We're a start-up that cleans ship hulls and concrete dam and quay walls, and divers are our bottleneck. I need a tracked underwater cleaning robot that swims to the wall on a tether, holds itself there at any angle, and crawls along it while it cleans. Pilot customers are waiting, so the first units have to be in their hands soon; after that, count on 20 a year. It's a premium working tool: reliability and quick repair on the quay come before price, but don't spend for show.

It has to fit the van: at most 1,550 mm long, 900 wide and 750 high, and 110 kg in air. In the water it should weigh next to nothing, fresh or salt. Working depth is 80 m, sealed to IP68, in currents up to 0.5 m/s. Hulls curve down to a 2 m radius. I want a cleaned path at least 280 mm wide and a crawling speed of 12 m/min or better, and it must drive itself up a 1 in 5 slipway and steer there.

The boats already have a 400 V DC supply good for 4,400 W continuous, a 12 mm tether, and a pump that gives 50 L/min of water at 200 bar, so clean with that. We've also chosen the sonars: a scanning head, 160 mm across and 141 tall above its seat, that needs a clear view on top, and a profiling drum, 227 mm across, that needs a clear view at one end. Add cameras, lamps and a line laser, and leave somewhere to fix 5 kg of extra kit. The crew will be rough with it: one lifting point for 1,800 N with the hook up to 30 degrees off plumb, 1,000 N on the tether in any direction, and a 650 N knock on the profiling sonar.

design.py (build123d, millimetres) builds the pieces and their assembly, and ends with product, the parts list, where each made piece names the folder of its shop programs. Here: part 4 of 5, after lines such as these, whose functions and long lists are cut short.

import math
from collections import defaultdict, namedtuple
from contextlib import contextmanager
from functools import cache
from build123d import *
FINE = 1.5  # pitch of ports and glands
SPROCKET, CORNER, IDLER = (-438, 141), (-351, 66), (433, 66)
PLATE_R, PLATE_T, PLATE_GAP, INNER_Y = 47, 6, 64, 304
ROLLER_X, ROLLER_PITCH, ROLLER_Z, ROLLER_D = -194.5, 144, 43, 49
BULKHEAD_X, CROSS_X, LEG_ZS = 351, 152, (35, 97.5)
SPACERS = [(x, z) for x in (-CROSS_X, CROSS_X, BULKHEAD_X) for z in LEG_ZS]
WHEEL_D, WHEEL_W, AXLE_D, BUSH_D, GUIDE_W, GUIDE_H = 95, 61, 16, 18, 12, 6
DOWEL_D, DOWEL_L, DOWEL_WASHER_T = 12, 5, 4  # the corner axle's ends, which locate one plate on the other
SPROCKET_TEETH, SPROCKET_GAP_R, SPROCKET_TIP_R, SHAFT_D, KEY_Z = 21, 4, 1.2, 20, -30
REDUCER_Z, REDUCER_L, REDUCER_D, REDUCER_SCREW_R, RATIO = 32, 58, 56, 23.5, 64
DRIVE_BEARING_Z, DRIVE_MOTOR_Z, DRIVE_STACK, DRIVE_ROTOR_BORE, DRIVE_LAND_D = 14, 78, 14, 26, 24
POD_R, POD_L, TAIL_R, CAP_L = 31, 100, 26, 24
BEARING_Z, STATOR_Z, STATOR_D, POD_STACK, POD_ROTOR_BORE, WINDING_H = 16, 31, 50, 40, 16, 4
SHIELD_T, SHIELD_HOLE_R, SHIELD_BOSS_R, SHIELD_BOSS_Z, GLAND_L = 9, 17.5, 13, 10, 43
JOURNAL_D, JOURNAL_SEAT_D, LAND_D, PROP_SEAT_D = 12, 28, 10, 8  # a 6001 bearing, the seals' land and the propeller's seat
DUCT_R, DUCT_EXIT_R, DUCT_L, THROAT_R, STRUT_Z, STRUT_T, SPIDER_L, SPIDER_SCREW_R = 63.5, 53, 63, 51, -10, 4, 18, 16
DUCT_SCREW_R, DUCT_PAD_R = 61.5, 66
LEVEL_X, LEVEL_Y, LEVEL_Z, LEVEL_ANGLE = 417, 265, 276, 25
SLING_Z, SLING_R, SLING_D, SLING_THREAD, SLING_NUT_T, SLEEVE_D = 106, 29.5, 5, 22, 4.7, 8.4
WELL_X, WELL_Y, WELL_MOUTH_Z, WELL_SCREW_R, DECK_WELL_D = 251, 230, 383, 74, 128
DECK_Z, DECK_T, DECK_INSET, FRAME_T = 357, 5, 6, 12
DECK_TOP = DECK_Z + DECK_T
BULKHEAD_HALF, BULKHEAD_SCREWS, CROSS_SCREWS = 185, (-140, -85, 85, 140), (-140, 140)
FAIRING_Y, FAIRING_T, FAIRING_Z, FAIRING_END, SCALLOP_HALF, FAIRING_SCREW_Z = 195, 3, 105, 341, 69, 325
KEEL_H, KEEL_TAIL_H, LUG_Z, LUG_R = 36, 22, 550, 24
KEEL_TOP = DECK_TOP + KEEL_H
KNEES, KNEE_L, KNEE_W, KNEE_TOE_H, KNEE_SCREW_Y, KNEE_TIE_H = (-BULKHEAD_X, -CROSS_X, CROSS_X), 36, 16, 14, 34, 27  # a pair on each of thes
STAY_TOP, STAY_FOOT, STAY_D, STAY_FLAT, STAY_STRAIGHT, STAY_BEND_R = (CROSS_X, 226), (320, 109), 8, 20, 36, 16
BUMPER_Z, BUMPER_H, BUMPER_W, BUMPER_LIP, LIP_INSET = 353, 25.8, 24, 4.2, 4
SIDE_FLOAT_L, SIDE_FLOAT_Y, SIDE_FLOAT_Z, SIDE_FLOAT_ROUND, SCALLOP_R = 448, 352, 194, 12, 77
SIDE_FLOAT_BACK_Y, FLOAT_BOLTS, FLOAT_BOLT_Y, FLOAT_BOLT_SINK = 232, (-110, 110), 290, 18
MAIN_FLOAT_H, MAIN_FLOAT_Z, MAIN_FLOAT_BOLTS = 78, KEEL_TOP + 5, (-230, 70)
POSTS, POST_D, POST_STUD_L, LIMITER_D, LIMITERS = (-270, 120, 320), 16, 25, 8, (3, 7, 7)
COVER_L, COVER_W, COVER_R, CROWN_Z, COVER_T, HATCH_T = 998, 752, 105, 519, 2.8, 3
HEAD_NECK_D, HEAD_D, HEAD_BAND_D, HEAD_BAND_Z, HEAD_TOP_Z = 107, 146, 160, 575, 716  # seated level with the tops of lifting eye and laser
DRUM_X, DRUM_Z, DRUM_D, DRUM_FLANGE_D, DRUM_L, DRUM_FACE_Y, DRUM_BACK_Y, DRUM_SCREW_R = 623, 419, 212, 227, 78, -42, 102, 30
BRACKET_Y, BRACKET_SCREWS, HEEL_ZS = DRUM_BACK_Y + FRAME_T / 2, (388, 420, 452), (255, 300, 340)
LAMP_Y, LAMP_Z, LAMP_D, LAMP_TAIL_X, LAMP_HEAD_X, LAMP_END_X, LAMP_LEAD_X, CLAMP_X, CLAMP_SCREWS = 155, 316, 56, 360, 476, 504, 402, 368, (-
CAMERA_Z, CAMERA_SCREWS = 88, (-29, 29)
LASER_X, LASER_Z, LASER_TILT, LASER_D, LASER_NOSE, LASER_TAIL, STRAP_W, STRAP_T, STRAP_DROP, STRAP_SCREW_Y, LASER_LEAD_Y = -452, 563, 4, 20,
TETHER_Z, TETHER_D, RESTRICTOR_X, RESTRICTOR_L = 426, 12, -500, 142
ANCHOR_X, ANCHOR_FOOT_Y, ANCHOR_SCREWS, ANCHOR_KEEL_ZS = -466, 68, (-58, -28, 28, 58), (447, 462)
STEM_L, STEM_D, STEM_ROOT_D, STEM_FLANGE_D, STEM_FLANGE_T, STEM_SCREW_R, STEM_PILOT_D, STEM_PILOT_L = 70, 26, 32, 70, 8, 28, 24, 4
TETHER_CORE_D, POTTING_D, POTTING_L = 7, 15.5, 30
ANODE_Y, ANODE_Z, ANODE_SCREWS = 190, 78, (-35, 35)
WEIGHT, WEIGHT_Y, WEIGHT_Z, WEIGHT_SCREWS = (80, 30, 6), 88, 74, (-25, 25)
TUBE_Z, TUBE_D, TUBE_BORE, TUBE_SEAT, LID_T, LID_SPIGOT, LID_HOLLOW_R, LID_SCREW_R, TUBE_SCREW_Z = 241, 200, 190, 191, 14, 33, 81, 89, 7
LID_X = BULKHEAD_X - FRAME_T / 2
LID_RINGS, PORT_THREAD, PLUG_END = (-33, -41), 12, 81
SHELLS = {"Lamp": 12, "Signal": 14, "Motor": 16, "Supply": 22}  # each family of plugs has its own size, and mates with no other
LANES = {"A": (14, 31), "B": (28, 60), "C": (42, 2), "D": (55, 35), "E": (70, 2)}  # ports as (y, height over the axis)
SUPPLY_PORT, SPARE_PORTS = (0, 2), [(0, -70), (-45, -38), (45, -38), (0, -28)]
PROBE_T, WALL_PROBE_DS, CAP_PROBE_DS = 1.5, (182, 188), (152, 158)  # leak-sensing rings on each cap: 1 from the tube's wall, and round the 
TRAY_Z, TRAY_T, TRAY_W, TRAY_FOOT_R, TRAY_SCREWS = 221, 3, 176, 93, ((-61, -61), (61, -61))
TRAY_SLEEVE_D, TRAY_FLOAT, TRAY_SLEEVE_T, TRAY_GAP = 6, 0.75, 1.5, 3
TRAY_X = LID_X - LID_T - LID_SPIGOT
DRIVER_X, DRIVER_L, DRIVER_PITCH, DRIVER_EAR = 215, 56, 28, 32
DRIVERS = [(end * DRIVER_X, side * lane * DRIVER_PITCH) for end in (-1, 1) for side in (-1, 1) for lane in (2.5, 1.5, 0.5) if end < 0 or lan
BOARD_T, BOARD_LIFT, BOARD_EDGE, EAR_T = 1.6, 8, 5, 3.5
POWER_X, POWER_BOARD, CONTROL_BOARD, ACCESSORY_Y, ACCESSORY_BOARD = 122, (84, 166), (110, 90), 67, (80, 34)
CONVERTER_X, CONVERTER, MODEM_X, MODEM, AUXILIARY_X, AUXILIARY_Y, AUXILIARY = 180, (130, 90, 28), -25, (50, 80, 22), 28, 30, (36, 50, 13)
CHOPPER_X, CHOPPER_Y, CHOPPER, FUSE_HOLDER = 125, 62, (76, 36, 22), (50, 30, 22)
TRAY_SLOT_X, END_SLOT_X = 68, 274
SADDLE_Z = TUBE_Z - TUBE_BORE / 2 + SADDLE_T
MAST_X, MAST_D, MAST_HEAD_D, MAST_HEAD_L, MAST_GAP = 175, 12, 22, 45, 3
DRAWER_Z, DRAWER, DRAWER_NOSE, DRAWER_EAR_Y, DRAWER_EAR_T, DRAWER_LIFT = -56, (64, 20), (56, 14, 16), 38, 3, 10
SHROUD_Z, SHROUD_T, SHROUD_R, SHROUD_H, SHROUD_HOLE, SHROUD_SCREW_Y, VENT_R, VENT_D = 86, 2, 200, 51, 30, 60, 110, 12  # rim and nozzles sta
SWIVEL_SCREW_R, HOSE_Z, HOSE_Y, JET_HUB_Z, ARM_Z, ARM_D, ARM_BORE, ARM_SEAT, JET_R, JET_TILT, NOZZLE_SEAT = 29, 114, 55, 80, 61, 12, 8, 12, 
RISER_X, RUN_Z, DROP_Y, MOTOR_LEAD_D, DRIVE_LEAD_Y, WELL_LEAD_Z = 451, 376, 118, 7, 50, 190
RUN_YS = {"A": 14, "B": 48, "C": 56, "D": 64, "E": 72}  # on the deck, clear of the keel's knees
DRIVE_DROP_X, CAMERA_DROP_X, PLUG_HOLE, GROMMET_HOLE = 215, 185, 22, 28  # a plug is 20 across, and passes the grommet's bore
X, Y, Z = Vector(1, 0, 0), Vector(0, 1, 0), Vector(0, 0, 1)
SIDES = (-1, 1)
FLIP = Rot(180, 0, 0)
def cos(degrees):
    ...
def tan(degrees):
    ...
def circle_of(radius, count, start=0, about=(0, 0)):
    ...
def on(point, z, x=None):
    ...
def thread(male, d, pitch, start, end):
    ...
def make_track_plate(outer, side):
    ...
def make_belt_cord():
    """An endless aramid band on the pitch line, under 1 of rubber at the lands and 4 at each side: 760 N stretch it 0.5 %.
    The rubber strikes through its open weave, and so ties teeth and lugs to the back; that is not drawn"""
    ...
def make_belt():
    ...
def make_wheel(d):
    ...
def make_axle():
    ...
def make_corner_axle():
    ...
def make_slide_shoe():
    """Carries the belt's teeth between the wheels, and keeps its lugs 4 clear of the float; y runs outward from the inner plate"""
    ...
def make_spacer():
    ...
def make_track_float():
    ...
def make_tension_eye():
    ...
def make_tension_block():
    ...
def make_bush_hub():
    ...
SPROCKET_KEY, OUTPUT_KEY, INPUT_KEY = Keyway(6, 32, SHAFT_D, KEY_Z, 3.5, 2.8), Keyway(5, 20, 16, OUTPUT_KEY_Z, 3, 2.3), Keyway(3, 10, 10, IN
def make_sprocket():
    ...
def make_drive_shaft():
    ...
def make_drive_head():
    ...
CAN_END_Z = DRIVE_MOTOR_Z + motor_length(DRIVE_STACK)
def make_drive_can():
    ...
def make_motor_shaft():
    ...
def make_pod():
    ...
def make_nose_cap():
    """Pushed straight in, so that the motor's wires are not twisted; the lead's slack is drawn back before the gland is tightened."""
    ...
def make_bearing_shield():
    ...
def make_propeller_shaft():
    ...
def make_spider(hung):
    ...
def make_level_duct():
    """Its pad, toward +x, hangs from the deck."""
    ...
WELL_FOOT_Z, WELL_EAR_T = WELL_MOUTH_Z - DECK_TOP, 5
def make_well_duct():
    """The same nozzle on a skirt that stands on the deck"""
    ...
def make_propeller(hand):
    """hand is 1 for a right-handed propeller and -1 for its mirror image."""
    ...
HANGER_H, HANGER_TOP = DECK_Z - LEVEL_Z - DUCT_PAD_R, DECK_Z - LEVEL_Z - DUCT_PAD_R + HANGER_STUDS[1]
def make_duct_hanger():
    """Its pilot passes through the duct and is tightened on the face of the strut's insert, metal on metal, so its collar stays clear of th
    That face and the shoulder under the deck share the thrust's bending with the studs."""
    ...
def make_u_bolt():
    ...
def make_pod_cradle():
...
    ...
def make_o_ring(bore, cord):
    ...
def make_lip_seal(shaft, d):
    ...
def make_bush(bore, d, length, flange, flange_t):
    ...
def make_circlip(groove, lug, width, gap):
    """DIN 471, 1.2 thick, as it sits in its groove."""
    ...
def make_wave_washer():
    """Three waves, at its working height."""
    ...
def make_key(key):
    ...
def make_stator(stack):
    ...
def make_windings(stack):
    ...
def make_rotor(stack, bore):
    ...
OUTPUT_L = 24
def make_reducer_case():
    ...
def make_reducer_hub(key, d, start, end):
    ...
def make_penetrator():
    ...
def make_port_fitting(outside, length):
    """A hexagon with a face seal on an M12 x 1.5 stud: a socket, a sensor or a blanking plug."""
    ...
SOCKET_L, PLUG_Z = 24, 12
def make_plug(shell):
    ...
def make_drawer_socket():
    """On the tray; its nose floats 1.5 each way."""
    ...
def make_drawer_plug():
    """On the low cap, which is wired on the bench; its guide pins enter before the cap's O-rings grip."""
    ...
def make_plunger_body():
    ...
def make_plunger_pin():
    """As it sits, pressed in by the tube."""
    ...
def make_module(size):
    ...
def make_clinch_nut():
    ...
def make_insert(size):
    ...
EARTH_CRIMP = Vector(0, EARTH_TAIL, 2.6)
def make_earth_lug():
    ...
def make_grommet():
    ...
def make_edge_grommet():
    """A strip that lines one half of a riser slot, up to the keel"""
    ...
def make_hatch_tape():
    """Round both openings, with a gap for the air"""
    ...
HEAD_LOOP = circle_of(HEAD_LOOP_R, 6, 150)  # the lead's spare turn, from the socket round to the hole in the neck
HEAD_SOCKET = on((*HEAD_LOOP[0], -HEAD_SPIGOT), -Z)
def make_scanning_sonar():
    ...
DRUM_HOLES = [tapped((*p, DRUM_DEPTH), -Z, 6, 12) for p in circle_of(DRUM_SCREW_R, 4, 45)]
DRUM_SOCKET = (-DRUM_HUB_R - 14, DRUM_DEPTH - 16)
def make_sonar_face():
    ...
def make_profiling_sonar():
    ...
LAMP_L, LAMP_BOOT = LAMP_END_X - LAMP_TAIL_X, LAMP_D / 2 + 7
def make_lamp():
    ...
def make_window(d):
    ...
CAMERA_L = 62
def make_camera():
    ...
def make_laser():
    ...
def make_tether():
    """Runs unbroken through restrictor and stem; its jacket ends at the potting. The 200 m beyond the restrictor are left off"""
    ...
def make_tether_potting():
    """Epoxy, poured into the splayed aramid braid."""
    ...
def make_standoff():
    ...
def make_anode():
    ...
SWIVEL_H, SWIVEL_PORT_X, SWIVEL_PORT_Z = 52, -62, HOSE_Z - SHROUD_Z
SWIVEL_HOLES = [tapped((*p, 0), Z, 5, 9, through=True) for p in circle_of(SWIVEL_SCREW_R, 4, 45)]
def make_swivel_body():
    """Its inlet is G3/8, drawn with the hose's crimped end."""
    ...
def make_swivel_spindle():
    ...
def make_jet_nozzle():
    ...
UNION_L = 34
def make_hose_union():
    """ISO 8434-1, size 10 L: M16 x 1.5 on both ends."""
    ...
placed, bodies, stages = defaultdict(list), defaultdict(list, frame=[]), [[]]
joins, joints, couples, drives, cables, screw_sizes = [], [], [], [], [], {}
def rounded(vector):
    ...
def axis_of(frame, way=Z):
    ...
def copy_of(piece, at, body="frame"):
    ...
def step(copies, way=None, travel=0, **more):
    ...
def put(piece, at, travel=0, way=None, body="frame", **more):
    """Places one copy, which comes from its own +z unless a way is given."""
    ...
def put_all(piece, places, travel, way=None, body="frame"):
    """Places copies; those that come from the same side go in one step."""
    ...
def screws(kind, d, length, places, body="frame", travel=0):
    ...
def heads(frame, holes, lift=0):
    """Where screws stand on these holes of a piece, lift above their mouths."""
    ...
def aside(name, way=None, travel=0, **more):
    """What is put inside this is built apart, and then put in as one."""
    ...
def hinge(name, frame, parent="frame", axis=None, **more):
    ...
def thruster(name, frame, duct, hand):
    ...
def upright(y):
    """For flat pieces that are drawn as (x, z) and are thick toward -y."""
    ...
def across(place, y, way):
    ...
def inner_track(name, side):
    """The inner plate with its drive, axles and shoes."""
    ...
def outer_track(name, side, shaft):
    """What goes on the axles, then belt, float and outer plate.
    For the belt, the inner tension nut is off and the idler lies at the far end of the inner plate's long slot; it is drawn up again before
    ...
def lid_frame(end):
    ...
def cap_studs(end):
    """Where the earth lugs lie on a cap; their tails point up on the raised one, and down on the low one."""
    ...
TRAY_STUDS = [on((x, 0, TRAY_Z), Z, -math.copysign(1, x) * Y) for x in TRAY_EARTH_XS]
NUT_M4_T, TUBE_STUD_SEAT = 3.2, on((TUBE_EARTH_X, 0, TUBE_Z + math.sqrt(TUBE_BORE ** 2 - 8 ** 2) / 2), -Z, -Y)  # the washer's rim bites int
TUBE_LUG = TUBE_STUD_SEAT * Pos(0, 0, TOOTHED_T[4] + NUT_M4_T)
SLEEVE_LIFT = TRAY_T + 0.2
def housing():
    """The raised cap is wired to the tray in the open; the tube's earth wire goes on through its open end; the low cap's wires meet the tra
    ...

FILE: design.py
def jet_disc():
    shroud, top = on((0, 0, SHROUD_Z), -Z, X), Pos(0, 0, SHROUD_Z)
    with aside("jet disc", -Z, 150):
        put("Shroud", shroud)
        spindle = copy_of("Swivel spindle", top, "jet rotor")
        step([copy_of("Swivel body", top), spindle], Z, 30)
        screws("Cap screw", 5, 10, heads(top, SWIVEL_HOLES, SHROUD_T))
        with aside("jet rotor", -Z, 70):
            hub = put("Jet hub", Pos(0, 0, JET_HUB_Z) * Rot(0, 0, 90), body="jet rotor")
            arms = [Rot(0, 0, turn) * Pos(0, 0, ARM_Z) for turn in (90, 270)]
            joins.append([hub, spindle, "glue"])  # thread sealant, as on the nozzles
            for arm in arms:
                end = arm * Pos(JET_R, 0, 0) * Rot(-JET_TILT, 0, 0)  # the recoil turns the rotor the way that tightens its hub
                tube = put("Jet arm", arm * on((ARM_SEAT, 0, 0), X), 15, body="jet rotor")
                head = put("Jet head", end, 15, axis_of(arm, X), "jet rotor")
                joins.extend([[tube, hub, "weld"], [head, tube, "weld"]])  # TIG, all round
                joins.append([put("Jet nozzle", end * Pos(0, 0, -NOZZLE_SEAT) * FLIP, 12, body="jet rotor"), head, "glue"])
    screws("Button screw", 6, 12, [on((end * CROSS_X, side * SHROUD_SCREW_Y, SHROUD_Z - SHROUD_T), -Z) for end, side in CORNERS])
    hinge("jet rotor", top, holds_by="load")


def corner_name(end, side):
    return f"{'raised' if end < 0 else 'low'} {'near' if side < 0 else 'far'}"


NECK_AT, HEAD_AT = Pos(0, -WELL_Y, DECK_TOP), Pos(0, -WELL_Y, HEAD_BAND_Z)


def deck():
    plate = put("Deck", Pos(0, 0, DECK_Z))
    seats = [Pos(x, side * FLOAT_BOLT_Y, DECK_TOP) for x in FLOAT_BOLTS for side in SIDES]
    joins.extend([nut, plate, "press"] for nut in put_all("Clinch nut M8", seats, 8))  # the deck flows into their undercut
    joins.extend([grommet, plate, "snap"] for grommet in put_all("Grommet", [Pos(*p, DECK_Z) for p in LEAD_HOLES], 12))
    joins.extend([liner, plate, "glue"] for liner in put_all("Edge grommet", [Pos(end * RISER_SLOT_X, 0, DECK_Z) * Rot(0, 0, 90 + 90 * side) for end, side in CORNERS], 12))
    put_all("Bumper", [Rot(0, 0, turn) * Pos(0, 0, BUMPER_Z) for turn in (0, 180)], 30)
    put_all("Tapping screw 4.2x16", [on((side * x, side * y, DECK_Z), -Z) for side in SIDES for x, y in BUMPER_SCREWS], 20)
    put("Sonar neck", NECK_AT, 20)
    screws("Button screw", 5, 10, heads(NECK_AT, NECK_FOOT_HOLES))
    for end, side in CORNERS:
        name, clamp, lamp = corner_name(end, side), on((end * CLAMP_X, side * LAMP_Y, LAMP_Z), side * X, side * Y), on((end * LAMP_TAIL_X, side * LAMP_Y, LAMP_Z), end * X, Z)
        with aside(f"{name} lamp", -Z, 100):
            body = copy_of("Lamp", lamp)
            step([body, copy_of("Lamp window", lamp * Pos(0, 0, LAMP_L - 5))])
            joins.append([put("Lamp clamp", clamp, 25, -end * X), body, "clamp"])
            screws("Cap screw", 5, 25, heads(clamp, CLAMP_HOLES[2:3]))
        screws("Button screw", 5, 16, heads(clamp, CLAMP_HOLES[:2], DECK_T))
    for end, side in CORNERS:
        name, well, level = corner_name(end, side), well_thruster(end, side), level_thruster(end, side)
        with aside(f"{name} vertical thruster", Z, 190):
            thruster(f"{name} vertical", well, "Well duct", end * side)
        screws("Button screw", 5, 10, [Pos(*p, DECK_TOP + WELL_EAR_T) for p in circle_of(WELL_SCREW_R, 4, 0, (end * WELL_X, side * WELL_Y))])
        hanger, sling = level * on((DUCT_PAD_R, 0, STRUT_Z), X), level * Pos(0, 0, SLING_Z) * Rot(0, 0, -90)
        legs = [Pos(spot(level, DECK_Z - LEVEL_Z, way * SLING_R, SLING_Z)) for way in SIDES]
        with aside(f"{name} horizontal thruster", -Z, 130):
            thruster(f"{name} horizontal", level, "Level duct", end * side)
            put("Duct hanger", hanger, 22)
            put("Pod cradle", sling, 30, Z)
            put("U-bolt", sling, 140, -Z)
            put_all("Nut M5", [leg * Pos(0, 0, -SLING_NUT_T) for leg in legs], 20)  # the lock nuts tighten against these
        put("Lock nut M6", hanger * Pos(0, 0, HANGER_H + DECK_T), 15)
        put_all("Lock nut M5", [leg * Pos(0, 0, DECK_T) for leg in legs], 15)


def keel():
    anchor, knees = on((ANCHOR_X, 0, DECK_TOP), X, Y), [on((x, side * FRAME_T / 2, DECK_TOP), side * X, side * Y) for x in KNEES for side in SIDES]
    with aside("keel", Z, 30):
        bar = put("Keel", upright(0))
        put("Tether anchor", anchor, 20, -X)
        screws("Countersunk screw", 6, 25, heads(anchor, [h for h in ANCHOR_HOLES if h.sink]))
        joins.extend([stud, bar, "glue"] for stud in put_all("Post stud", [Pos(x, 0, KEEL_TOP + POST_STUD_L / 2) for x in POSTS], 16))  # thread locker
        put_all("Cover post", [Pos(x, 0, KEEL_TOP) for x in POSTS], 16)
    for knee in knees:
        put("Keel knee", knee, 20, axis_of(knee, X))
    screws("Cap screw", 6, 30, [seat for knee in knees for seat in heads(knee, KNEE_HOLES[:1])])
    ties = [seat for knee in knees for seat in heads(knee, KNEE_HOLES[1:])]
    screws("Cap screw", 6, 55, ties[::2])
    put_all("Lock nut M6", ties[1::2], 15)
    screws("Button screw", 6, 40, [Pos(BULKHEAD_X, 0, DECK_TOP + KEEL_TAIL_H)])
    screws("Cap screw", 6, 16, [on((ANCHOR_X, y, DECK_Z), -Z) for y in ANCHOR_SCREWS])


def profiling_sonar():
    drum = on((DRUM_X, DRUM_FACE_Y, DRUM_Z), Y, X)
    with aside("profiling sonar", path=[[0, 0, -8], [180, 0, 0]]):
        step([copy_of("Profiling sonar", drum), copy_of("Sonar face", drum)])
        put("Sonar bracket", upright(BRACKET_Y), 20, Y)
        screws("Cap screw", 6, 20, heads(drum, DRUM_HOLES, FRAME_T))
    screws("Cap screw", 6, 25, [on((HEEL_X - FRAME_T, BRACKET_Y, z), -X) for z in HEEL_ZS])
    screws("Button screw", 6, 16, [Pos(x, BRACKET_Y, DECK_TOP) for x in BRACKET_SCREWS])


def tether():
    """Potted, given its plug and tested on the bench. Its core is laid in through the open slots of cover, bumper, deck and anchor, and nothing else comes off for it."""
    tail = on((RESTRICTOR_X + STEM_SEAT, 0, TETHER_Z), -X, Y)
    with aside("tether", -X, 60):
        stem = put("Tether stem", tail)
        restrictor = put("Bend restrictor", tail * Pos(0, 0, STEM_SEAT), 55)
        cable = put("Tether", tail, 220)
        potting = put("Tether potting", tail, in_place="poured")
        joins.extend([[restrictor, stem, "glue"], [potting, stem, "glue"], [cable, potting, "glue"]])
    screws("Cap screw", 6, 20, heads(tail, STEM_HOLES), travel=40)
    put("Supply plug", lid_frame(-1) * Pos(*SUPPLY_PORT), 20)


def cover_bosses():
    """Screwed down before the cover is first lowered on to them, so that they are bonded in line with their holes; from then on they come off with it."""
    bosses = []
    for k, seat in enumerate(COVER_BOSS_SEATS, 1):
        with aside(f"cover boss {k}", Z, 30):
            bosses.append(put("Cover boss", seat))
            joins.append([put("Insert M4", seat * FLIP, 12), bosses[-1], "press"])  # melted in
        screws("Cap screw", 4, 35, [seat * Pos(0, 0, DECK_Z - BUMPER_TOP) * FLIP])  # with a nylon patch in place of thread locker
    return bosses


def cover(bosses):
    shell = put("Cover", Pos())
    joins.extend([boss, shell, "glue"] for boss in bosses)  # methacrylate adhesive
    joins.append([shell, put("Hatch tape", Pos(), 10), "glue"])
    put("Laser foot", Pos(), 20, SLOPE_NORMAL)
    put_all("Tapping screw 4.2x13", [on(p - SLOPE_NORMAL * COVER_T, -SLOPE_NORMAL) for p in FOOT_SCREWS], 18)
    laser = put("Laser", LASER, 30, LASER_UP)
    joins.append([put("Laser strap", LASER, 60, LASER_UP), laser, "clamp"])
    put_all("Tapping screw 2.9x9.5", [on(p + LASER_UP * STRAP_T, LASER_UP) for p in STRAP_SCREWS], 14)


def bonded(seats):
    """The first of these screws gets a toothed washer, which carries the earth through the anodising."""
    put("Toothed washer M6", seats[0], 10)
    return [seats[0] * Pos(0, 0, TOOTHED_T[6]), *seats[1:]]


def cap_ring(end):
    """Gives the places of the screws that go into the housing."""
    ring = lid_frame(end) * Pos(0, 0, FRAME_T)
    put("Cap ring", ring, 80)
    screws("Button screw", 6, 16, bonded(heads(ring, RING_HOLES[:4])))
    return heads(ring, RING_HOLES[4:])


def build_up():
    tracks, shafts = {"near": -1, "far": 1}, {}
    bulkheads = {end: on((end * BULKHEAD_X, 0, 0), end * X, end * Y) for end in SIDES}
    for name, side in tracks.items():
        with aside(f"{name} inner plate", side * Y, 260 * (side > 0)):
            shafts[name] = inner_track(name, side)
        if side < 0:
            put_all("Cross frame", [on((end * CROSS_X, 0, 0), end * X, end * Y) for end in SIDES], 30, Y)
            put_all("Bulkhead", list(bulkheads.values()), 30, Y)
        screws("Countersunk screw", 6, 16, [across((-BULKHEAD_X, z), side * (INNER_Y + PLATE_T), side * Y) for z in LEG_ZS])
        put_all("Plate spacer", [across(p, side * (INNER_Y + PLATE_T), side * Y) for p in SPACERS], 22)
    for end, frame in bulkheads.items():
        face = frame * Pos(0, 0, FRAME_T / 2)
        step([copy_of("Camera", face * Pos(0, CAMERA_Z)), copy_of("Camera window", face * Pos(0, CAMERA_Z, CAMERA_L - 5))], end * X, 20)
        screws("Cap screw", 4, 16, [face * Pos(y, CAMERA_Z, 5) for y in CAMERA_SCREWS])
        put("Anode", face * Pos(ANODE_Y, ANODE_Z), 20)
        screws("Cap screw", 6, 16, [face * Pos(ANODE_Y + y, ANODE_Z, 7) for y in ANODE_SCREWS])
        weights = [face * Pos(side * WEIGHT_Y, WEIGHT_Z) for side in SIDES]
        put_all("Trim weight", weights, 20)
        screws("Button screw", 6, 16, [seat for at in weights for seat in heads(at, WEIGHT_HOLES)])
    put("Hose union", bulkheads[-1] * Pos(HOSE_Y, HOSE_Z, FRAME_T / 2), 40)
    put("Union nut", bulkheads[-1] * Pos(HOSE_Y, HOSE_Z, -FRAME_T / 2) * FLIP, 30)
    low_ring = cap_ring(1)
    jet_disc()
    for end, side in CORNERS:
        foot, top = (Vector(end * x, side * (INNER_Y - STAY_D / 2), z) for x, z in (STAY_FOOT, STAY_TOP))
        along = (top - foot).normalized()
        put("Stay", on(foot, along.cross(-side * Y), along), 200, Z)
        screws("Button screw", 6, 10, [across((foot.X, foot.Z), side * (INNER_Y - STAY_FLAT_T), -side * Y)])
    for side in SIDES:
        put("Fairing", on((0, side * FAIRING_Y, FAIRING_Z), Z, -side * X), 270)
        screws("Button screw", 6, 16, [across((end * CROSS_X, STAY_TOP[1]), side * (FAIRING_Y + STAY_FLAT_T), side * Y) for end in SIDES])
        seats = [across((end * CROSS_X, FAIRING_SCREW_Z), side * FAIRING_Y, side * Y) for end in SIDES]
        put_all("Large washer M6", seats, 10)
        screws("Button screw", 6, 16, [seat * Pos(0, 0, 1.6) for seat in seats])
    for name, side in tracks.items():
        outer_track(name, side, shafts[name])
    with aside("deck", Z, 170):
        deck()
    screws("Button screw", 6, 16, [Pos(end * x, y, DECK_TOP) for end in SIDES for x, ys in ((BULKHEAD_X, BULKHEAD_SCREWS), (CROSS_X, CROSS_SCREWS)) for y in ys])
    bosses = cover_bosses()
    keel()
    profiling_sonar()
    put_all("Float spacer", [Pos(x, 0, KEEL_TOP) for x in MAIN_FLOAT_BOLTS], 20)
    put("Main float", Pos(0, 0, MAIN_FLOAT_Z), 200)
    put_all("Large washer M6", [Pos(x, 0, MAIN_FLOAT_Z + MAIN_FLOAT_H) for x in MAIN_FLOAT_BOLTS], 20)
    screws("Cap screw", 6, 100, [Pos(x, 0, MAIN_FLOAT_Z + MAIN_FLOAT_H + 1.6) for x in MAIN_FLOAT_BOLTS])
    for side in SIDES:
        put("Side float", Rot(0, 0, 90 + 90 * side) * Pos(0, 0, SIDE_FLOAT_Z), path=[[0, 0, -4.5], [0, side * 220, 0]])
    sinks = [on((x, side * FLOAT_BOLT_Y, SIDE_FLOAT_Z + FLOAT_BOLT_SINK), -Z) for x in FLOAT_BOLTS for side in SIDES]
    put_all("Large washer M8", sinks, 25)
    screws("Cap screw", 8, 160, [sink * Pos(0, 0, 2) for sink in sinks])
    with aside("cover", Z, 210):
        cover(bosses)
    put("Hatch", Pos(), 60)
    for x, length in zip(POSTS, LIMITERS):  # the screws tighten on these sleeves, not on the plastic
        put(f"Limiter {length}", Pos(x, 0, KEEL_TOP + POST_H), 12)
        screws("Button screw", 6, 16, [Pos(x, 0, KEEL_TOP + POST_H + length)])
    with aside("sonar head", Z, 120):  # plugged in above the neck
        put("Scanning sonar", HEAD_AT)
        put("Signal plug", HEAD_AT * HEAD_SOCKET, 20)
    screws("Countersunk screw", 5, 16, heads(NECK_AT, NECK_TOP_HOLES))
    with aside("housing", -X, 1100):  # last in and first out, for its fuses and boards
        housing()
    screws("Button screw", 6, 12, bonded(low_ring) + bonded(cap_ring(-1)), travel=120)
    tether()

# ---------------------------------------------------------------- leads

def lead(d, *corners, finish="black rubber", bend=3.3):
    """A cable along straight runs, with every corner bent to so many diameters. Its ties to deck and frames are not drawn"""
    points = [Vector(p) for p in corners]
    ways = [(b - a).normalized() for a, b in zip(points, points[1:])]
    through = [(points[0], ways[0])]
    for corner, a, b in zip(points[1:], ways, ways[1:]):
        half, radius = a.get_angle(b) / 2, bend * d
        through += [(corner - a * (radius * tan(half)), a), (corner + (b - a).normalized() * (radius / cos(half) - radius), (a + b).normalized()), (corner + b * (radius * tan(half)), b)]
    through.append((points[-1], ways[-1]))
    cables.append({"d": d, "finish": finish, "through": [["frame", rounded(point), rounded(way)] for point, way in through]})


def outside_leads():
    plug_x, nose = LID_X + PLUG_END, POD_L + CAP_L + GLAND_L

    def run(end, side, lane, d, *corners, tail=()):
        """From a plug up through the deck, then by corners that are given for the low end's far side."""
        y, z = LANES[lane][0], TUBE_Z + LANES[lane][1]
        lead(d, *((end * x, side * y, z) for x, y, z in [(plug_x, y, z), (RISER_X, y, z), (RISER_X, RUN_YS[lane], RUN_Z), *corners]), *tail)
    for end, side in CORNERS:
        level, well = level_thruster(end, side), well_thruster(end, side)
        drop = spot(level, 0, 0, LEVEL_LEAD_Z)
        run(end, side, "E", 5, (LAMP_LEAD_X, RUN_YS["E"], RUN_Z), (LAMP_LEAD_X, LAMP_Y, RUN_Z), (LAMP_LEAD_X, LAMP_Y, LAMP_Z + LAMP_BOOT))
        run(end, side, "D", MOTOR_LEAD_D, (382, RUN_YS["D"], RUN_Z), (382, 245, RUN_Z), tail=[(drop.X, side * LEVEL_HOLE[1], RUN_Z), drop, spot(level, 0, 0, POD_L + 8)])
        run(end, side, "C", MOTOR_LEAD_D, (WELL_X, RUN_YS["C"], RUN_Z), (WELL_X, DROP_Y, RUN_Z), (WELL_X, DROP_Y, WELL_LEAD_Z), (WELL_X, WELL_Y, WELL_LEAD_Z), tail=[spot(well, 0, 0, POD_L + 8)])
    down = [(DRIVE_DROP_X, RUN_YS["B"], RUN_Z), (DRIVE_DROP_X, DROP_Y, RUN_Z)]
    for side in SIDES:
        run(-1, side, "B", MOTOR_LEAD_D, *down, *((x, y, SPROCKET[1]) for x, y in [(DRIVE_DROP_X, DROP_Y), (BULKHEAD_X + 32, DROP_Y), (BULKHEAD_X + 32, DRIVE_LEAD_Y),
                                                                                    (-SPROCKET[0], DRIVE_LEAD_Y), (-SPROCKET[0], INNER_Y - CAN_END_Z - 8)]))
    camera_x, near = BULKHEAD_X + FRAME_T / 2, RUN_YS["A"]
    round_knee = [(CROSS_X + 55, near, RUN_Z), (CROSS_X + 20, RUN_YS["B"], RUN_Z)]
    run(1, -1, "B", 5, *down, (DRIVE_DROP_X, DROP_Y, CAMERA_Z), (275, 0, CAMERA_Z), (camera_x, 0, CAMERA_Z))
    run(1, 1, "A", 5, *round_knee, (-CAMERA_DROP_X, RUN_YS["B"], RUN_Z), (-CAMERA_DROP_X, DROP_Y, RUN_Z), (-CAMERA_DROP_X, DROP_Y, CAMERA_Z), (-275, 0, CAMERA_Z), (-camera_x, 0, CAMERA_Z))
    loop = [spot(NECK_AT, *p, NECK_LEAD_Z) for p in HEAD_LOOP[::-1]]
    run(1, -1, "A", 6, *round_knee, (0, 100, RUN_Z), tail=[(0, -150, loop[0].Z), *loop, spot(HEAD_AT * HEAD_SOCKET, 0, 0, PLUG_END)])
    (y, z), drum_y = (LANES["B"][0], TUBE_Z + LANES["B"][1]), DRUM_FACE_Y + DRUM_SOCKET[1]
    lead(6, (plug_x, y, z), (465, y, z), (495, drum_y, 340), (540, drum_y, 340), (540, drum_y, DRUM_Z), (DRUM_X + DRUM_SOCKET[0], drum_y, DRUM_Z))
    z, supply = TUBE_Z + LANES["A"][1], TUBE_Z + SUPPLY_PORT[1]
    lead(TETHER_CORE_D, (RESTRICTOR_X + STEM_SEAT + STEM_PILOT_L, 0, TETHER_Z), (-RISER_SLOT_X - 1, 0, TETHER_Z), (-RISER_X, 0, supply), (-plug_x, 0, supply), finish="yellow plastic")  # the tether's core
    turn = LASER_TAIL + 22  # the laser's plug is wired on once its lead is through the cover
    lead(3, spot(LASER, 0, 0, LASER_TAIL), spot(LASER, 0, 0, turn), spot(LASER, LASER_LEAD_Y, 0, turn), spot(LASER, LASER_LEAD_Y, 0, -3), (LASER_X - 3, LASER_LEAD_Y, 405),
         (-RISER_X, near, 375), (-RISER_X, near, z), (-plug_x, near, z))
    lead(14, (SWIVEL_PORT_X, 0, HOSE_Z), (-185, 0, HOSE_Z), (-285, -HOSE_Y, HOSE_Z), (UNION_L - BULKHEAD_X - FRAME_T / 2, -HOSE_Y, HOSE_Z), bend=6)  # the jet's hose, DN 8


POWER_IN, POWER_OUT_X, LAMP_OUT, LAMP_CONTROL, AUXILIARY_OUT, CHOPPER_OUT = (-19, 14), 31, (-14, 74), (-34, 50), (-19, 51), (-35, -54)  # terminals on the power board
CONTROL_PLUGS = {"supply": (44, -22), "modem": (-44, -22), "CAN": (44, 4), "lamps": (44, 24), "depth": (-20, -37), "laser": (-12, 37), "raised leak": (-26, 37), "low leak": (16, -37)}
ACCESSORY_IN, ACCESSORY_BEAM, ACCESSORY_OUT_Y = (34, 0), (-35, 0), -11
ACCESSORY_OUTS = {"laser": -24, "low camera": -12, "scanning sonar": 0, "raised camera": 12, "profiling sonar": 24}  # the x of each plug on the accessory board
DRAWER_WAYS = {"A": (0, 4.5), "B": (1, 9.5), "C": (0, 15.5), "D": (1, 22), "E": (0, 28)}  # the row and the y of each port's wire on both halves


def inside_wires():
    pins, board, low, outer, inner = LID_X - LID_T - 2, TRAY_Z + BOARD_LIFT + BOARD_T, TRAY_Z - 14, DRIVER_X + DRIVER_L / 2, DRIVER_X - DRIVER_L / 2
    converter_end, terminals, slot, drawer_top = CONVERTER_X - CONVERTER[0] / 2, SADDLE_Z + 19, TRAY_SLOT_X, TUBE_Z + DRAWER_Z + DRAWER[1] / 2

    def from_port(end, side, lane, d, rise, *corners, finish):
        """At the low end it passes the drawer connector, and rises from there to that height."""
        port, (row, y) = (side * LANES[lane][0], TUBE_Z + LANES[lane][1]), DRAWER_WAYS[lane]
        if end < 0:
            return lead(d, (-pins, *port), (2 - TRAY_X, *port), *corners, finish=finish)
        plug, socket = pins - 16 - 8 * row, END_SLOT_X - 3 + 8 * row
        lead(d, (pins, *port), (plug, *port), (plug, side * y, drawer_top + 12), (plug, side * y, drawer_top), finish=finish)
        lead(d, (socket, side * y, drawer_top), (socket, side * y, rise), *corners, finish=finish)

    def to_plug(end, name, high):
        x, y = CONTROL_PLUGS[name]
        return [(end * x, y, high), (end * x, y, board)]

    def to_accessory(x, y, high):
        return [(x, ACCESSORY_Y + y, high), (x, ACCESSORY_Y + y, board)]

    def crimp(seat):
        return spot(seat, *(EARTH_CRIMP + Z * TOOTHED_T[4]))
    for x, y in DRIVERS:
        end, side = math.copysign(1, x), math.copysign(1, y)
        from_port(end, side, "BCD"[int(abs(y) // DRIVER_PITCH)], 4.5, TRAY_Z + 12, (end * (outer + 18), y, TRAY_Z + 11), (end * outer, y, TRAY_Z + 11), finish="blue plastic")
        lead(4, (end * inner, y, board + 3), (end * (POWER_X + POWER_OUT_X), y, board + 3), finish="red plastic")
        if (x, y + DRIVER_PITCH) in DRIVERS or y == -1.5 * DRIVER_PITCH:
            then = min(v for u, v in DRIVERS if u == x and v > y)
            lead(2.5, (x, y + 4, TRAY_Z + 16), (x, y + 4, TRAY_Z + 27), (x, then - 4, TRAY_Z + 27), (x, then - 4, TRAY_Z + 16), finish="violet plastic")
    for end in SIDES:
        for y in (-POWER_IN[1], POWER_IN[1]):  # 48 V, plus and minus
            lead(5, (end * converter_end, y, terminals), (end * slot, y, terminals), (end * slot, y, board + 22), (end * (POWER_X + POWER_IN[0]), y, board + 22), (end * (POWER_X + POWER_IN[0]), y, board),
                 finish="red plastic" if y * end > 0 else "black plastic")
        lead(2.5, *to_plug(end, "CAN", board + 34)[::-1], (end * (DRIVER_X - 15), 42, board + 34), (end * (DRIVER_X - 15), 42, TRAY_Z + 16), finish="violet plastic")
        lead(2.5, *to_plug(end, "lamps", board + 42)[::-1], *((end * (POWER_X + LAMP_CONTROL[0]), end * LAMP_CONTROL[1], z) for z in (board + 42, board)), finish="white plastic")
        x, y, face = end * (slot + 2), end * CHOPPER_OUT[1], end * (CHOPPER_X - CHOPPER[0] / 2)
        lead(4, (end * (POWER_X + CHOPPER_OUT[0]), y, board + 3), (x, y, board + 3), (x, y, low - 2), (face, y, low - 2), finish="red plastic")
        fused, y, face = end * (POWER_X + AUXILIARY_OUT[0]), end * AUXILIARY_OUT[1], AUXILIARY_X + end * AUXILIARY[0] / 2
        down = (end * (slot + 5), end * 43)
        under = [(*down, low + 4)] if end > 0 else [(*down, low - 12), (-25, y, low - 12), (-8, y, low + 4)]
        lead(2.5, (fused, y, board), (fused, y, board + 20), (*down, board + 20), *under, (face, y, low + 4), finish="red plastic")
        for side in SIDES:
            terminal = (end * (POWER_X + LAMP_OUT[0]), side * LAMP_OUT[1])
            from_port(end, side, "E", 3, board + 15, (end * 255, terminal[1], board + 28), (*terminal, board + 28), (*terminal, board), finish="white plastic")
    for k, (side, lane, name) in enumerate([(-1, "B", "low camera"), (-1, "A", "scanning sonar"), (1, "A", "raised camera"), (1, "B", "profiling sonar")]):  # data to the switch, and 12 V from a fuse
        y, high = (-52, -44, 44, 52)[k], TUBE_Z + 52
        from_port(1, side, lane, 3, board + 25, (240, y, high), (-slot, y, high), (-slot, y, low), (-slot + 9, y * 0.6, low), (MODEM_X - MODEM[0] / 2, y * 0.6, low), finish="grey plastic")
        (row, pin), x, y, high = DRAWER_WAYS[lane], ACCESSORY_OUTS[name], side * (18 + 4 * DRAWER_WAYS[lane][0]), high + 12
        socket = (END_SLOT_X - 3 + 8 * row, side * (pin + 5 + row))
        beside = (socket[0] + 6, socket[1] + 5 * side)
        lead(2.5, (*socket, drawer_top), (*socket, board + 6), (*beside, board + 20), (*beside, high + 4 * row), (215, y, high), (x, y, high), *to_accessory(x, ACCESSORY_OUT_Y, high), finish="red plastic")
    from_port(-1, 1, "A", 2.5, 0, (-MAST_X - 60, 22, TUBE_Z + 62), (-MAST_X + 60, 22, TUBE_Z + 62), *to_accessory(ACCESSORY_OUTS["laser"], ACCESSORY_OUT_Y, TUBE_Z + 62), finish="red plastic")
    lead(2, *to_plug(1, "laser", board + 18)[::-1], (-35, 46, board + 18), *to_accessory(*ACCESSORY_BEAM, board + 18), finish="white plastic")
    supply, (second, first), (raised, far, third), last = TUBE_Z + SUPPLY_PORT[1], map(crimp, cap_studs(-1)), map(crimp, TRAY_STUDS), crimp(*cap_studs(1))
    wall = spot(TUBE_LUG, *EARTH_CRIMP)
    for way in ([(-pins, -4, supply), (20 - pins, -4, supply), first + (19, 0, 18), first + 18 * Z, first],  # protective earth
                [second, second + 15 * Z, second + (23, -6, 15), raised - 15 * X, raised],
                [far, far + 9 * X, (far.X + 9, 0, drawer_top)], [last, last - 6 * Z, (pins - 10, last.Y, drawer_top)],
                [third, third + 10 * X, (third.X + 10, 0, wall.Z), wall]):
        lead(2.5, *way, finish="green and yellow plastic")
    lead(4, (-pins, 0, supply), (2 - TRAY_X, 0, supply), (-END_SLOT_X, -14, supply), (-END_SLOT_X, -14, terminals), (-CONVERTER_X - CONVERTER[0] / 2, -14, terminals), finish="orange plastic")
    lead(4, (-converter_end, 36, terminals), (converter_end, 36, terminals), finish="orange plastic")
    fuse = FUSE_HOLDER[0] / 2 - CHOPPER_X
    lead(4, (-converter_end, -36, terminals), (fuse + 15, -36, terminals), (fuse + 15, 8 - CHOPPER_Y, low - 2), (fuse, 8 - CHOPPER_Y, low - 2), finish="orange plastic")  # as thick as the supply, up to the fuse
    lead(3, (fuse, -CHOPPER_Y, low - 4), (MODEM_X - 8, -CHOPPER_Y, low - 4), (MODEM_X - 8, -MODEM[1] / 2, low - 4), finish="orange plastic")
    face = AUXILIARY_X + AUXILIARY[0] / 2
    lead(2.5, (face, -22, low + 3), (slot - 4, -22, low + 3), (slot - 4, -22, board + 18), *to_plug(1, "supply", board + 18), finish="red plastic")
    lead(2.5, (face - AUXILIARY[0], -22, low + 4), (MODEM_X + MODEM[0] / 2, -22, low + 4), finish="red plastic")
    lead(3, (face, 40, low + 3), (slot - 4, 40, low + 3), (slot - 4, 40, board + 22), *to_accessory(*ACCESSORY_IN, board + 22), finish="red plastic")
    lead(2.5, (MODEM_X - MODEM[0] / 2, -8, low + 3), (4 - slot, -8, low + 3), (4 - slot, -22, board + 18), *to_plug(1, "modem", board + 18), finish="grey plastic")
    floor, cap_r, wall_r = LID_X - LID_T - PROBE_T, sum(CAP_PROBE_DS) / 4, sum(WALL_PROBE_DS) / 4
    depth, probe, under_drawer = TUBE_Z + SPARE_PORTS[0][1], TUBE_Z - cap_r, drawer_top - DRAWER[1]
    for end in SIDES:  # both rings of a cap are one loop
        lead(1.5, *((end * x, 0, TUBE_Z + r) for x, r in ((TRAY_X - PROBE_T, wall_r), (TRAY_X - 8, wall_r), (TRAY_X - 8, cap_r), (floor, cap_r))), finish="grey plastic")
    lead(2.5, (floor, 0, probe), (pins - 20, 0, probe), (pins - 20, 0, under_drawer), finish="grey plastic")
    for end, side, name, start in ((-1, -1, "depth", [(pins, 0, depth), (END_SLOT_X + 5, 0, depth)]), (-1, 1, "raised leak", [(floor, 10, probe), (TRAY_X + 12, 10, probe), (TRAY_X, 10, depth), (END_SLOT_X + 5, 10, depth)]),
                                   (1, -1, "low leak", [(END_SLOT_X + 5, 0, under_drawer), (END_SLOT_X + 5, 0, probe)])):  # beside the converters
        way = [*start, (END_SLOT_X - 6, 52, terminals - 6), (slot + 15, 52, terminals - 6), (slot + 5, 34, low - 20), (slot + 5, 34, board + 26)]
        lead(2.5, *((end * x, side * y, z) for x, y, z in way), *to_plug(1, name, board + 26), finish="grey plastic")


# ---------------------------------------------------------------- product

ALUMINIUM, SHEET, STAINLESS, ACETAL = "aluminium 6061-T6", "aluminium 5052-H32", "stainless steel 316", "acetal (POM)"
SHAFTING = STAINLESS
FOAM = "foam"
BLACK, HARD_GREY, BLACK_PLASTIC = "#242426 anodised aluminium", "#626365 anodised aluminium", "#242426 plastic"
BRIGHT, DULL = "stainless steel", "#606163 stainless steel"
THRUSTER_MOTOR = "frameless brushless motor 50 x 40, bore 16, 48 V, 1.2 N m, 3000 rpm, 9 A"
TRACK_MOTOR = "frameless torque motor 50 x 14, bore 26, 0.42 N m, Hall sensors"
REDUCER = "planetary reducer 56 mm, 64:1, 25 N m rated, 50 N m peak, keyed hollow input and output"
PROFILER, SWIVEL = "profiling sonar 900 kHz, 12 V, 18 W, 300 m", "high-pressure swivel G3/8, 250 bar, 1000 rpm, with a viscous governor set to 300 rpm at 10 N m"
LAMP, CAMERA = "subsea LED lamp 48 V, 30 W", "subsea network camera 2 megapixel, 12 V, 3 W"
PLUNGER, DRAWER_PAIR = "spring plunger M16 x 32, stainless, acetal pin, stroke 5, 45 to 100 N", "blind-mate drawer connector with guide pins, 12 power contacts of 30 A and 36 of 5 A"
LEAK_TAPE = "self-adhesive leak-sensing cord 3 x 1.5, two conductors in a wicking braid"
RATINGS = {"Lamp": "2 pins, 300 V, 5 A", "Signal": "8 pins, 300 V, 3 A", "Motor": "3 pins of 30 A and 5 for signals, 300 V", "Supply": "2 pins and leading earth, 600 V, 20 A"}
PORT_STUD = thread(True, PORT_THREAD, FINE, (0, 0, 0), (0, 0, -LID_T - 2))


def made(folder, material, finish, **more):
    return {"folder": folder, "material": material, "finish": finish, **more}


def unit(name, material, finish, grams, **more):
    return {"bought": name, "material": material, "finish": finish, "grams": grams, **more}


def connector(family):
    shell = SHELLS[family]
    return {f"{family} socket": unit(f"subsea bulkhead socket M12 x 1.5 with face seal, keyed shell {shell}, {RATINGS[family]}", STAINLESS, BRIGHT, 2 * shell + 6,
                                     threads=[PORT_STUD, thread(True, shell, FINE, (0, 0, PLUG_Z), (0, 0, SOCKET_L))]),
            f"{family} plug": unit(f"subsea cable plug with locking sleeve, keyed shell {shell}, {RATINGS[family]}", "polyurethane and acetal", BLACK_PLASTIC, shell + 8,
                                   threads=[thread(False, shell, FINE, (0, 0, PLUG_Z), (0, 0, SOCKET_L))])}


def spin(kind, degrees):
    return {f"{corner_name(end, side)} {kind}": degrees * side * (end if kind == "vertical" else -1) for end, side in CORNERS}


if __name__ == "__main__":
    build_up()
    outside_leads()
    inside_wires()
    assembly = Compound(children=[
        *[at * make_track_plate(False, -1) for at in placed["Near inner plate"]],  # Near inner plate
        *[at * make_drive_head() for at in placed["Drive head"]],  # Drive head
        *[at * make_drive_shaft() for at in placed["Drive shaft"]],  # Drive shaft
        *[at * make_drive_can() for at in placed["Drive can"]],  # Drive can
        *[at * make_motor_shaft() for at in placed["Motor shaft"]],  # Motor shaft
        *[at * make_bearing_shield() for at in placed["Bearing shield"]],  # Bearing shield
        *[at * make_nose_cap() for at in placed["Nose cap"]],  # Nose cap
        *[at * make_axle() for at in placed["Axle"]],  # Axle
        *[at * make_corner_axle() for at in placed["Corner axle"]],  # Corner axle
        *[at * make_slide_shoe() for at in placed["Slide shoe"]],  # Slide shoe
        *[at * make_tension_eye() for at in placed["Tension eye"]],  # Tension eye
        *[at * make_tension_block() for at in placed["Tension block"]],  # Tension block
        *[at * make_cross_frame() for at in placed["Cross frame"]],  # Cross frame
        *[at * make_bulkhead() for at in placed["Bulkhead"]],  # Bulkhead
        *[at * make_trim_weight() for at in placed["Trim weight"]],  # Trim weight
        *[at * make_spacer() for at in placed["Plate spacer"]],  # Plate spacer
        *[at * make_track_plate(False, 1) for at in placed["Far inner plate"]],  # Far inner plate
        *[at * make_cap_ring() for at in placed["Cap ring"]],  # Cap ring
        *[at * make_shroud() for at in placed["Shroud"]],  # Shroud
        *[at * make_jet_hub() for at in placed["Jet hub"]],  # Jet hub
        *[at * make_jet_arm() for at in placed["Jet arm"]],  # Jet arm
        *[at * make_jet_head() for at in placed["Jet head"]],  # Jet head
        *[at * make_stay() for at in placed["Stay"]],  # Stay
        *[at * make_fairing() for at in placed["Fairing"]],  # Fairing
        *[at * make_track_float() for at in placed["Track float"]],  # Track float
        *[at * make_wheel(WHEEL_D) for at in placed["Wheel"]],  # Wheel
        *[at * make_wheel(ROLLER_D) for at in placed["Roller"]],  # Roller
        *[at * make_sprocket() for at in placed["Sprocket"]],  # Sprocket
        *[at * make_belt() for at in placed["Belt"]],  # Belt
        *[at * make_track_plate(True, -1) for at in placed["Near outer plate"]],  # Near outer plate
        *[at * make_bush_hub() for at in placed["Bush hub"]],  # Bush hub
        *[at * make_track_plate(True, 1) for at in placed["Far outer plate"]],  # Far outer plate
        *[at * make_deck() for at in placed["Deck"]],  # Deck
        *[at * make_bumper() for at in placed["Bumper"]],  # Bumper
        *[at * make_keel() for at in placed["Keel"]],  # Keel
        *[at * make_keel_knee() for at in placed["Keel knee"]],  # Keel knee
        *[at * make_tether_anchor() for at in placed["Tether anchor"]],  # Tether anchor
        *[at * make_tether_stem() for at in placed["Tether stem"]],  # Tether stem
        *[at * make_bend_restrictor() for at in placed["Bend restrictor"]],  # Bend restrictor
        *[at * make_cover_post() for at in placed["Cover post"]],  # Cover post
        *[at * make_sonar_bracket() for at in placed["Sonar bracket"]],  # Sonar bracket
        *[at * make_sonar_neck() for at in placed["Sonar neck"]],  # Sonar neck
        *[at * make_lamp_clamp() for at in placed["Lamp clamp"]],  # Lamp clamp
        *[at * make_pod() for at in placed["Pod"]],  # Pod
        *[at * make_propeller_shaft() for at in placed["Propeller shaft"]],  # Propeller shaft
        *[at * make_spider(False) for at in placed["Spider"]],  # Spider
        *[at * make_spider(True) for at in placed["Level spider"]],  # Level spider
        *[at * make_propeller(1) for at in placed["Right-hand propeller"]],  # Right-hand propeller
        *[at * make_well_duct() for at in placed["Well duct"]],  # Well duct
        *[at * make_level_duct() for at in placed["Level duct"]],  # Level duct
        *[at * make_duct_hanger() for at in placed["Duct hanger"]],  # Duct hanger
        *[at * make_pod_cradle() for at in placed["Pod cradle"]],  # Pod cradle
        *[at * make_u_bolt() for at in placed["U-bolt"]],  # U-bolt
        *[at * make_propeller(-1) for at in placed["Left-hand propeller"]],  # Left-hand propeller
        *[at * make_main_float() for at in placed["Main float"]],  # Main float
        *[at * make_side_float() for at in placed["Side float"]],  # Side float
        *[at * make_cover() for at in placed["Cover"]],  # Cover
        *[at * make_cover_boss() for at in placed["Cover boss"]],  # Cover boss
        *[at * make_laser_foot() for at in placed["Laser foot"]],  # Laser foot
        *[at * make_laser_strap() for at in placed["Laser strap"]],  # Laser strap
        *[at * make_hatch() for at in placed["Hatch"]],  # Hatch
        *[at * make_end_cap() for at in placed["End cap"]],  # End cap
        *[at * make_tray() for at in placed["Tray"]],  # Tray
        *[at * make_plunger_mast() for at in placed["Plunger mast"]],  # Plunger mast
        *[at * make_heat_saddle() for at in placed["Heat saddle"]],  # Heat saddle
        *[at * make_saddle_post() for at in placed["Saddle post"]],  # Saddle post
        *[at * make_board(POWER_BOARD) for at in placed["Power board"]],  # Power board
        *[at * make_board(CONTROL_BOARD) for at in placed["Control board"]],  # Control board
        *[at * make_board(ACCESSORY_BOARD) for at in placed["Accessory board"]],  # Accessory board
        *[at * make_pressure_tube() for at in placed["Pressure tube"]],  # Pressure tube
        *[at * make_lip_seal(DRIVE_LAND_D, 35) for at in placed["Shaft seal 24x35x7"]],  # Shaft seal 24x35x7
        *[at * make_o_ring(53, 2) for at in placed["O-ring 53x2"]],  # O-ring 53x2
        *[at * make_ring(25, 28.8, 7) for at in placed["Bearing 6805 inner ring"]],  # Bearing 6805 inner ring
        *[at * make_ring(28.9, 37, 7) for at in placed["Bearing 6805 outer ring"]],  # Bearing 6805 outer ring
        *[at * make_circlip(23.9, 4.4, 3, 4.2) for at in placed["Circlip 25"]],  # Circlip 25
        *[at * make_key(OUTPUT_KEY) for at in placed["Key 5x5x20"]],  # Key 5x5x20
        *[at * make_reducer_hub(OUTPUT_KEY, 26, 0, OUTPUT_L) for at in placed["Reducer output"]],  # Reducer output
        *[at * make_reducer_hub(INPUT_KEY, 18, OUTPUT_L + 0.4, REDUCER_L) for at in placed["Reducer input"]],  # Reducer input
        *[at * make_reducer_case() for at in placed["Reducer case"]],  # Reducer case
        *[at * make_stator(DRIVE_STACK) for at in placed["Track motor stator"]],  # Track motor stator
        *[at * make_windings(DRIVE_STACK) for at in placed["Track motor windings"]],  # Track motor windings
        *[at * make_rotor(DRIVE_STACK, DRIVE_ROTOR_BORE) for at in placed["Track motor rotor"]],  # Track motor rotor
        *[at * make_ring(JOURNAL_D, 17.1, 8) for at in placed["Bearing 6001 inner ring"]],  # Bearing 6001 inner ring
        *[at * make_ring(17.2, JOURNAL_SEAT_D, 8) for at in placed["Bearing 6001 outer ring"]],  # Bearing 6001 outer ring
        *[at * make_floating_bearing(True) for at in placed["Bearing 608 inner ring"]],  # Bearing 608 inner ring
        *[at * make_floating_bearing(False) for at in placed["Bearing 608 outer ring"]],  # Bearing 608 outer ring
        *[at * make_wave_washer() for at in placed["Wave washer"]],  # Wave washer
        *[at * make_key(INPUT_KEY) for at in placed["Key 3x3x10"]],  # Key 3x3x10
        *[at * make_ring(6.4, 8.3, SHIELD_T) for at in placed["Cable bush"]],  # Cable bush
        *[at * make_o_ring(48, 2) for at in placed["O-ring 48x2"]],  # O-ring 48x2
        *[at * make_penetrator() for at in placed["Penetrator"]],  # Penetrator
        *[at * make_pin(5, -45, 0) for at in placed["Tension rod"]],  # Tension rod
        *[at * make_nut(5, 8, 4.7, 1.5) for at in placed["Lock nut M5"]],  # Lock nut M5
        *[at * make_camera() for at in placed["Camera"]],  # Camera
        *[at * make_window(34) for at in placed["Camera window"]],  # Camera window
        *[at * make_anode() for at in placed["Anode"]],  # Anode
        *[at * make_hose_union() for at in placed["Hose union"]],  # Hose union
        *[at * make_nut(16, 22, 6) for at in placed["Union nut"]],  # Union nut
        *[at * make_swivel_spindle() for at in placed["Swivel spindle"]],  # Swivel spindle
        *[at * make_swivel_body() for at in placed["Swivel body"]],  # Swivel body
        *[at * make_jet_nozzle() for at in placed["Jet nozzle"]],  # Jet nozzle
        *[at * make_ring(6.4, 18, 1.6) for at in placed["Large washer M6"]],  # Large washer M6
        *[at * make_bush(AXLE_D, BUSH_D, 17, 24, 1) for at in placed["Wheel bush"]],  # Wheel bush
        *[at * make_key(SPROCKET_KEY) for at in placed["Key 6x6x32"]],  # Key 6x6x32
        *[at * make_circlip(19, 4, 2.6, 3.6) for at in placed["Circlip 20"]],  # Circlip 20
        *[at * make_belt_cord() for at in placed["Belt cord"]],  # Belt cord
        *[at * make_bush(SHAFT_D, 23, 16.5, 30, 1.5) for at in placed["Shaft bush"]],  # Shaft bush
        *[at * make_ring(8.4, 21, DOWEL_WASHER_T) for at in placed["Washer M8"]],  # Washer M8
        *[at * make_screw("Button screw", 4, 16) for at in placed["Plate screw"]],  # Plate screw
        *[at * make_clinch_nut() for at in placed["Clinch nut M8"]],  # Clinch nut M8
        *[at * make_grommet() for at in placed["Grommet"]],  # Grommet
        *[at * make_edge_grommet() for at in placed["Edge grommet"]],  # Edge grommet
        *[at * make_tapping_screw(4.2, 16) for at in placed["Tapping screw 4.2x16"]],  # Tapping screw 4.2x16
        *[at * make_pin(6, -POST_STUD_L, 0) for at in placed["Post stud"]],  # Post stud
        *[at * make_tether() for at in placed["Tether"]],  # Tether
        *[at * make_tether_potting() for at in placed["Tether potting"]],  # Tether potting
        *[at * make_profiling_sonar() for at in placed["Profiling sonar"]],  # Profiling sonar
        *[at * make_sonar_face() for at in placed["Sonar face"]],  # Sonar face
        *[at * make_nut(6, 10, 5.2, 1.8) for at in placed["Lock nut M6"]],  # Lock nut M6
        *[at * make_lamp() for at in placed["Lamp"]],  # Lamp
        *[at * make_window(58) for at in placed["Lamp window"]],  # Lamp window
        *[at * make_lip_seal(10, 22) for at in placed["Shaft seal 10x22x7"]],  # Shaft seal 10x22x7
        *[at * make_stator(POD_STACK) for at in placed["Thruster motor stator"]],  # Thruster motor stator
        *[at * make_windings(POD_STACK) for at in placed["Thruster motor windings"]],  # Thruster motor windings
        *[at * make_rotor(POD_STACK, POD_ROTOR_BORE) for at in placed["Thruster motor rotor"]],  # Thruster motor rotor
        *[at * make_insert(4) for at in placed["Insert M4"]],  # Insert M4
        *[at * make_insert(6) for at in placed["Insert M6"]],  # Insert M6
        *[at * make_pin(3, 0, 20) for at in placed["Cross pin"]],  # Cross pin
        *[at * make_nut(5, 8, SLING_NUT_T) for at in placed["Nut M5"]],  # Nut M5

        *[at * make_ring(6.4, 24, MAIN_FLOAT_Z - KEEL_TOP) for at in placed["Float spacer"]],  # Float spacer
        *[at * make_ring(8.4, 24, 2) for at in placed["Large washer M8"]],  # Large washer M8
        *[at * make_hatch_tape() for at in placed["Hatch tape"]],  # Hatch tape
        *[at * make_tapping_screw(4.2, 13) for at in placed["Tapping screw 4.2x13"]],  # Tapping screw 4.2x13
        *[at * make_laser() for at in placed["Laser"]],  # Laser
        *[at * make_tapping_screw(2.9, 9.5) for at in placed["Tapping screw 2.9x9.5"]],  # Tapping screw 2.9x9.5
        *[at * make_ring(6.2, LIMITER_D, 3) for at in placed["Limiter 3"]],  # Limiter 3
        *[at * make_ring(6.2, LIMITER_D, 7) for at in placed["Limiter 7"]],  # Limiter 7
        *[at * make_scanning_sonar() for at in placed["Scanning sonar"]],  # Scanning sonar
        *[at * make_o_ring(185, 3.55) for at in placed["O-ring 185x3.55"]],  # O-ring 185x3.55
        *[at * make_port_fitting(SHELLS["Supply"], SOCKET_L) for at in placed["Supply socket"]],  # Supply socket
        *[at * make_port_fitting(SHELLS["Motor"], SOCKET_L) for at in placed["Motor socket"]],  # Motor socket
        *[at * make_port_fitting(SHELLS["Signal"], SOCKET_L) for at in placed["Signal socket"]],  # Signal socket
        *[at * make_port_fitting(SHELLS["Lamp"], SOCKET_L) for at in placed["Lamp socket"]],  # Lamp socket
        *[at * make_plug(SHELLS["Supply"]) for at in placed["Supply plug"]],  # Supply plug
        *[at * make_plug(SHELLS["Motor"]) for at in placed["Motor plug"]],  # Motor plug
        *[at * make_plug(SHELLS["Signal"]) for at in placed["Signal plug"]],  # Signal plug
        *[at * make_plug(SHELLS["Lamp"]) for at in placed["Lamp plug"]],  # Lamp plug
        *[at * make_standoff() for at in placed["Standoff"]],  # Standoff
        *[at * make_port_fitting(16, 20) for at in placed["Depth sensor"]],  # Depth sensor
        *[at * make_port_fitting(14, 10) for at in placed["Port plug"]],  # Port plug
        *[at * make_earth_lug() for at in placed["Earth lug"]],  # Earth lug
        *[at * make_ring(4.3, 8, TOOTHED_T[4]) for at in placed["Toothed washer M4"]],  # Toothed washer M4
        *[at * make_ring(6.4, 11, TOOTHED_T[6]) for at in placed["Toothed washer M6"]],  # Toothed washer M6
        *[at * make_screw("Countersunk screw", 4, 20) for at in placed["Sealing screw"]],  # Sealing screw
        *[at * make_nut(4, 7, NUT_M4_T) for at in placed["Nut M4"]],  # Nut M4
        *[at * make_nut(4, 7, NUT_M4_T, 1.8) for at in placed["Lock nut M4"]],  # Lock nut M4
        *[at * make_ring(*WALL_PROBE_DS, PROBE_T) for at in placed["Wall leak probe"]],  # Wall leak probe
        *[at * make_ring(*CAP_PROBE_DS, PROBE_T) for at in placed["Cap leak probe"]],  # Cap leak probe
        *[at * make_ring(4.3, 9, TRAY_GAP) for at in placed["Tray spacer"]],  # Tray spacer
        *[at * make_drawer_socket() for at in placed["Drawer socket"]],  # Drawer socket
        *[at * make_drawer_plug() for at in placed["Drawer plug"]],  # Drawer plug
        *[at * make_ring(4.3, 8, DRAWER_LIFT) for at in placed["Drawer spacer"]],  # Drawer spacer
        *[at * make_bush(4.2, TRAY_SLEEVE_D, SLEEVE_LIFT + TRAY_SLEEVE_T, 11, TRAY_SLEEVE_T) for at in placed["Tray sleeve"]],  # Tray sleeve
        *[at * make_plunger_body() for at in placed["Plunger body"]],  # Plunger body
        *[at * make_plunger_pin() for at in placed["Plunger pin"]],  # Plunger pin
        *[at * make_module((DRIVER_L, DRIVER_PITCH - 2, 16)) for at in placed["Motor driver"]],  # Motor driver
        *[at * make_module(CONVERTER) for at in placed["Main converter"]],  # Main converter
        *[at * make_module(MODEM) for at in placed["Modem"]],  # Modem
        *[at * make_module(AUXILIARY) for at in placed["Auxiliary converter"]],  # Auxiliary converter
        *[at * make_module(CHOPPER) for at in placed["Brake chopper"]],  # Brake chopper
        *[at * make_module(FUSE_HOLDER) for at in placed["Modem fuse holder"]],  # Modem fuse holder
        *[at * make_ring(3.2, 6, BOARD_LIFT) for at in placed["Board spacer"]],  # Board spacer
        *[at * make_screw("Cap screw", 4, 60) for at in placed["Cap screw M4x60"]],  # Cap screw M4x60
        *[at * make_screw("Countersunk screw", 5, 35) for at in placed["Countersunk screw M5x35"]],  # Countersunk screw M5x35
        *[at * make_screw("Button screw", 8, 20) for at in placed["Button screw M8x20"]],  # Button screw M8x20
        *[at * make_screw("Countersunk screw", 4, 16) for at in placed["Countersunk screw M4x16"]],  # Countersunk screw M4x16
        *[at * make_screw("Cap screw", 8, 30) for at in placed["Cap screw M8x30"]],  # Cap screw M8x30
        *[at * make_screw("Countersunk screw", 6, 16) for at in placed["Countersunk screw M6x16"]],  # Countersunk screw M6x16
        *[at * make_screw("Cap screw", 4, 16) for at in placed["Cap screw M4x16"]],  # Cap screw M4x16
        *[at * make_screw("Cap screw", 6, 16) for at in placed["Cap screw M6x16"]],  # Cap screw M6x16
        *[at * make_screw("Button screw", 6, 16) for at in placed["Button screw M6x16"]],  # Button screw M6x16
        *[at * make_screw("Cap screw", 5, 10) for at in placed["Cap screw M5x10"]],  # Cap screw M5x10
        *[at * make_screw("Button screw", 6, 12) for at in placed["Button screw M6x12"]],  # Button screw M6x12
        *[at * make_screw("Button screw", 6, 10) for at in placed["Button screw M6x10"]],  # Button screw M6x10
        *[at * make_screw("Countersunk screw", 5, 16) for at in placed["Countersunk screw M5x16"]],  # Countersunk screw M5x16
        *[at * make_screw("Countersunk screw", 8, 20) for at in placed["Countersunk screw M8x20"]],  # Countersunk screw M8x20
        *[at * make_screw("Countersunk screw", 6, 25) for at in placed["Countersunk screw M6x25"]],  # Countersunk screw M6x25
        *[at * make_screw("Button screw", 6, 40) for at in placed["Button screw M6x40"]],  # Button screw M6x40
        *[at * make_screw("Cap screw", 6, 55) for at in placed["Cap screw M6x55"]],  # Cap screw M6x55
        *[at * make_screw("Cap screw", 6, 30) for at in placed["Cap screw M6x30"]],  # Cap screw M6x30
        *[at * make_screw("Cap screw", 6, 25) for at in placed["Cap screw M6x25"]],  # Cap screw M6x25
        *[at * make_screw("Cap screw", 6, 20) for at in placed["Cap screw M6x20"]],  # Cap screw M6x20
        *[at * make_screw("Countersunk screw", 3, 8) for at in placed["Countersunk screw M3x8"]],  # Countersunk screw M3x8
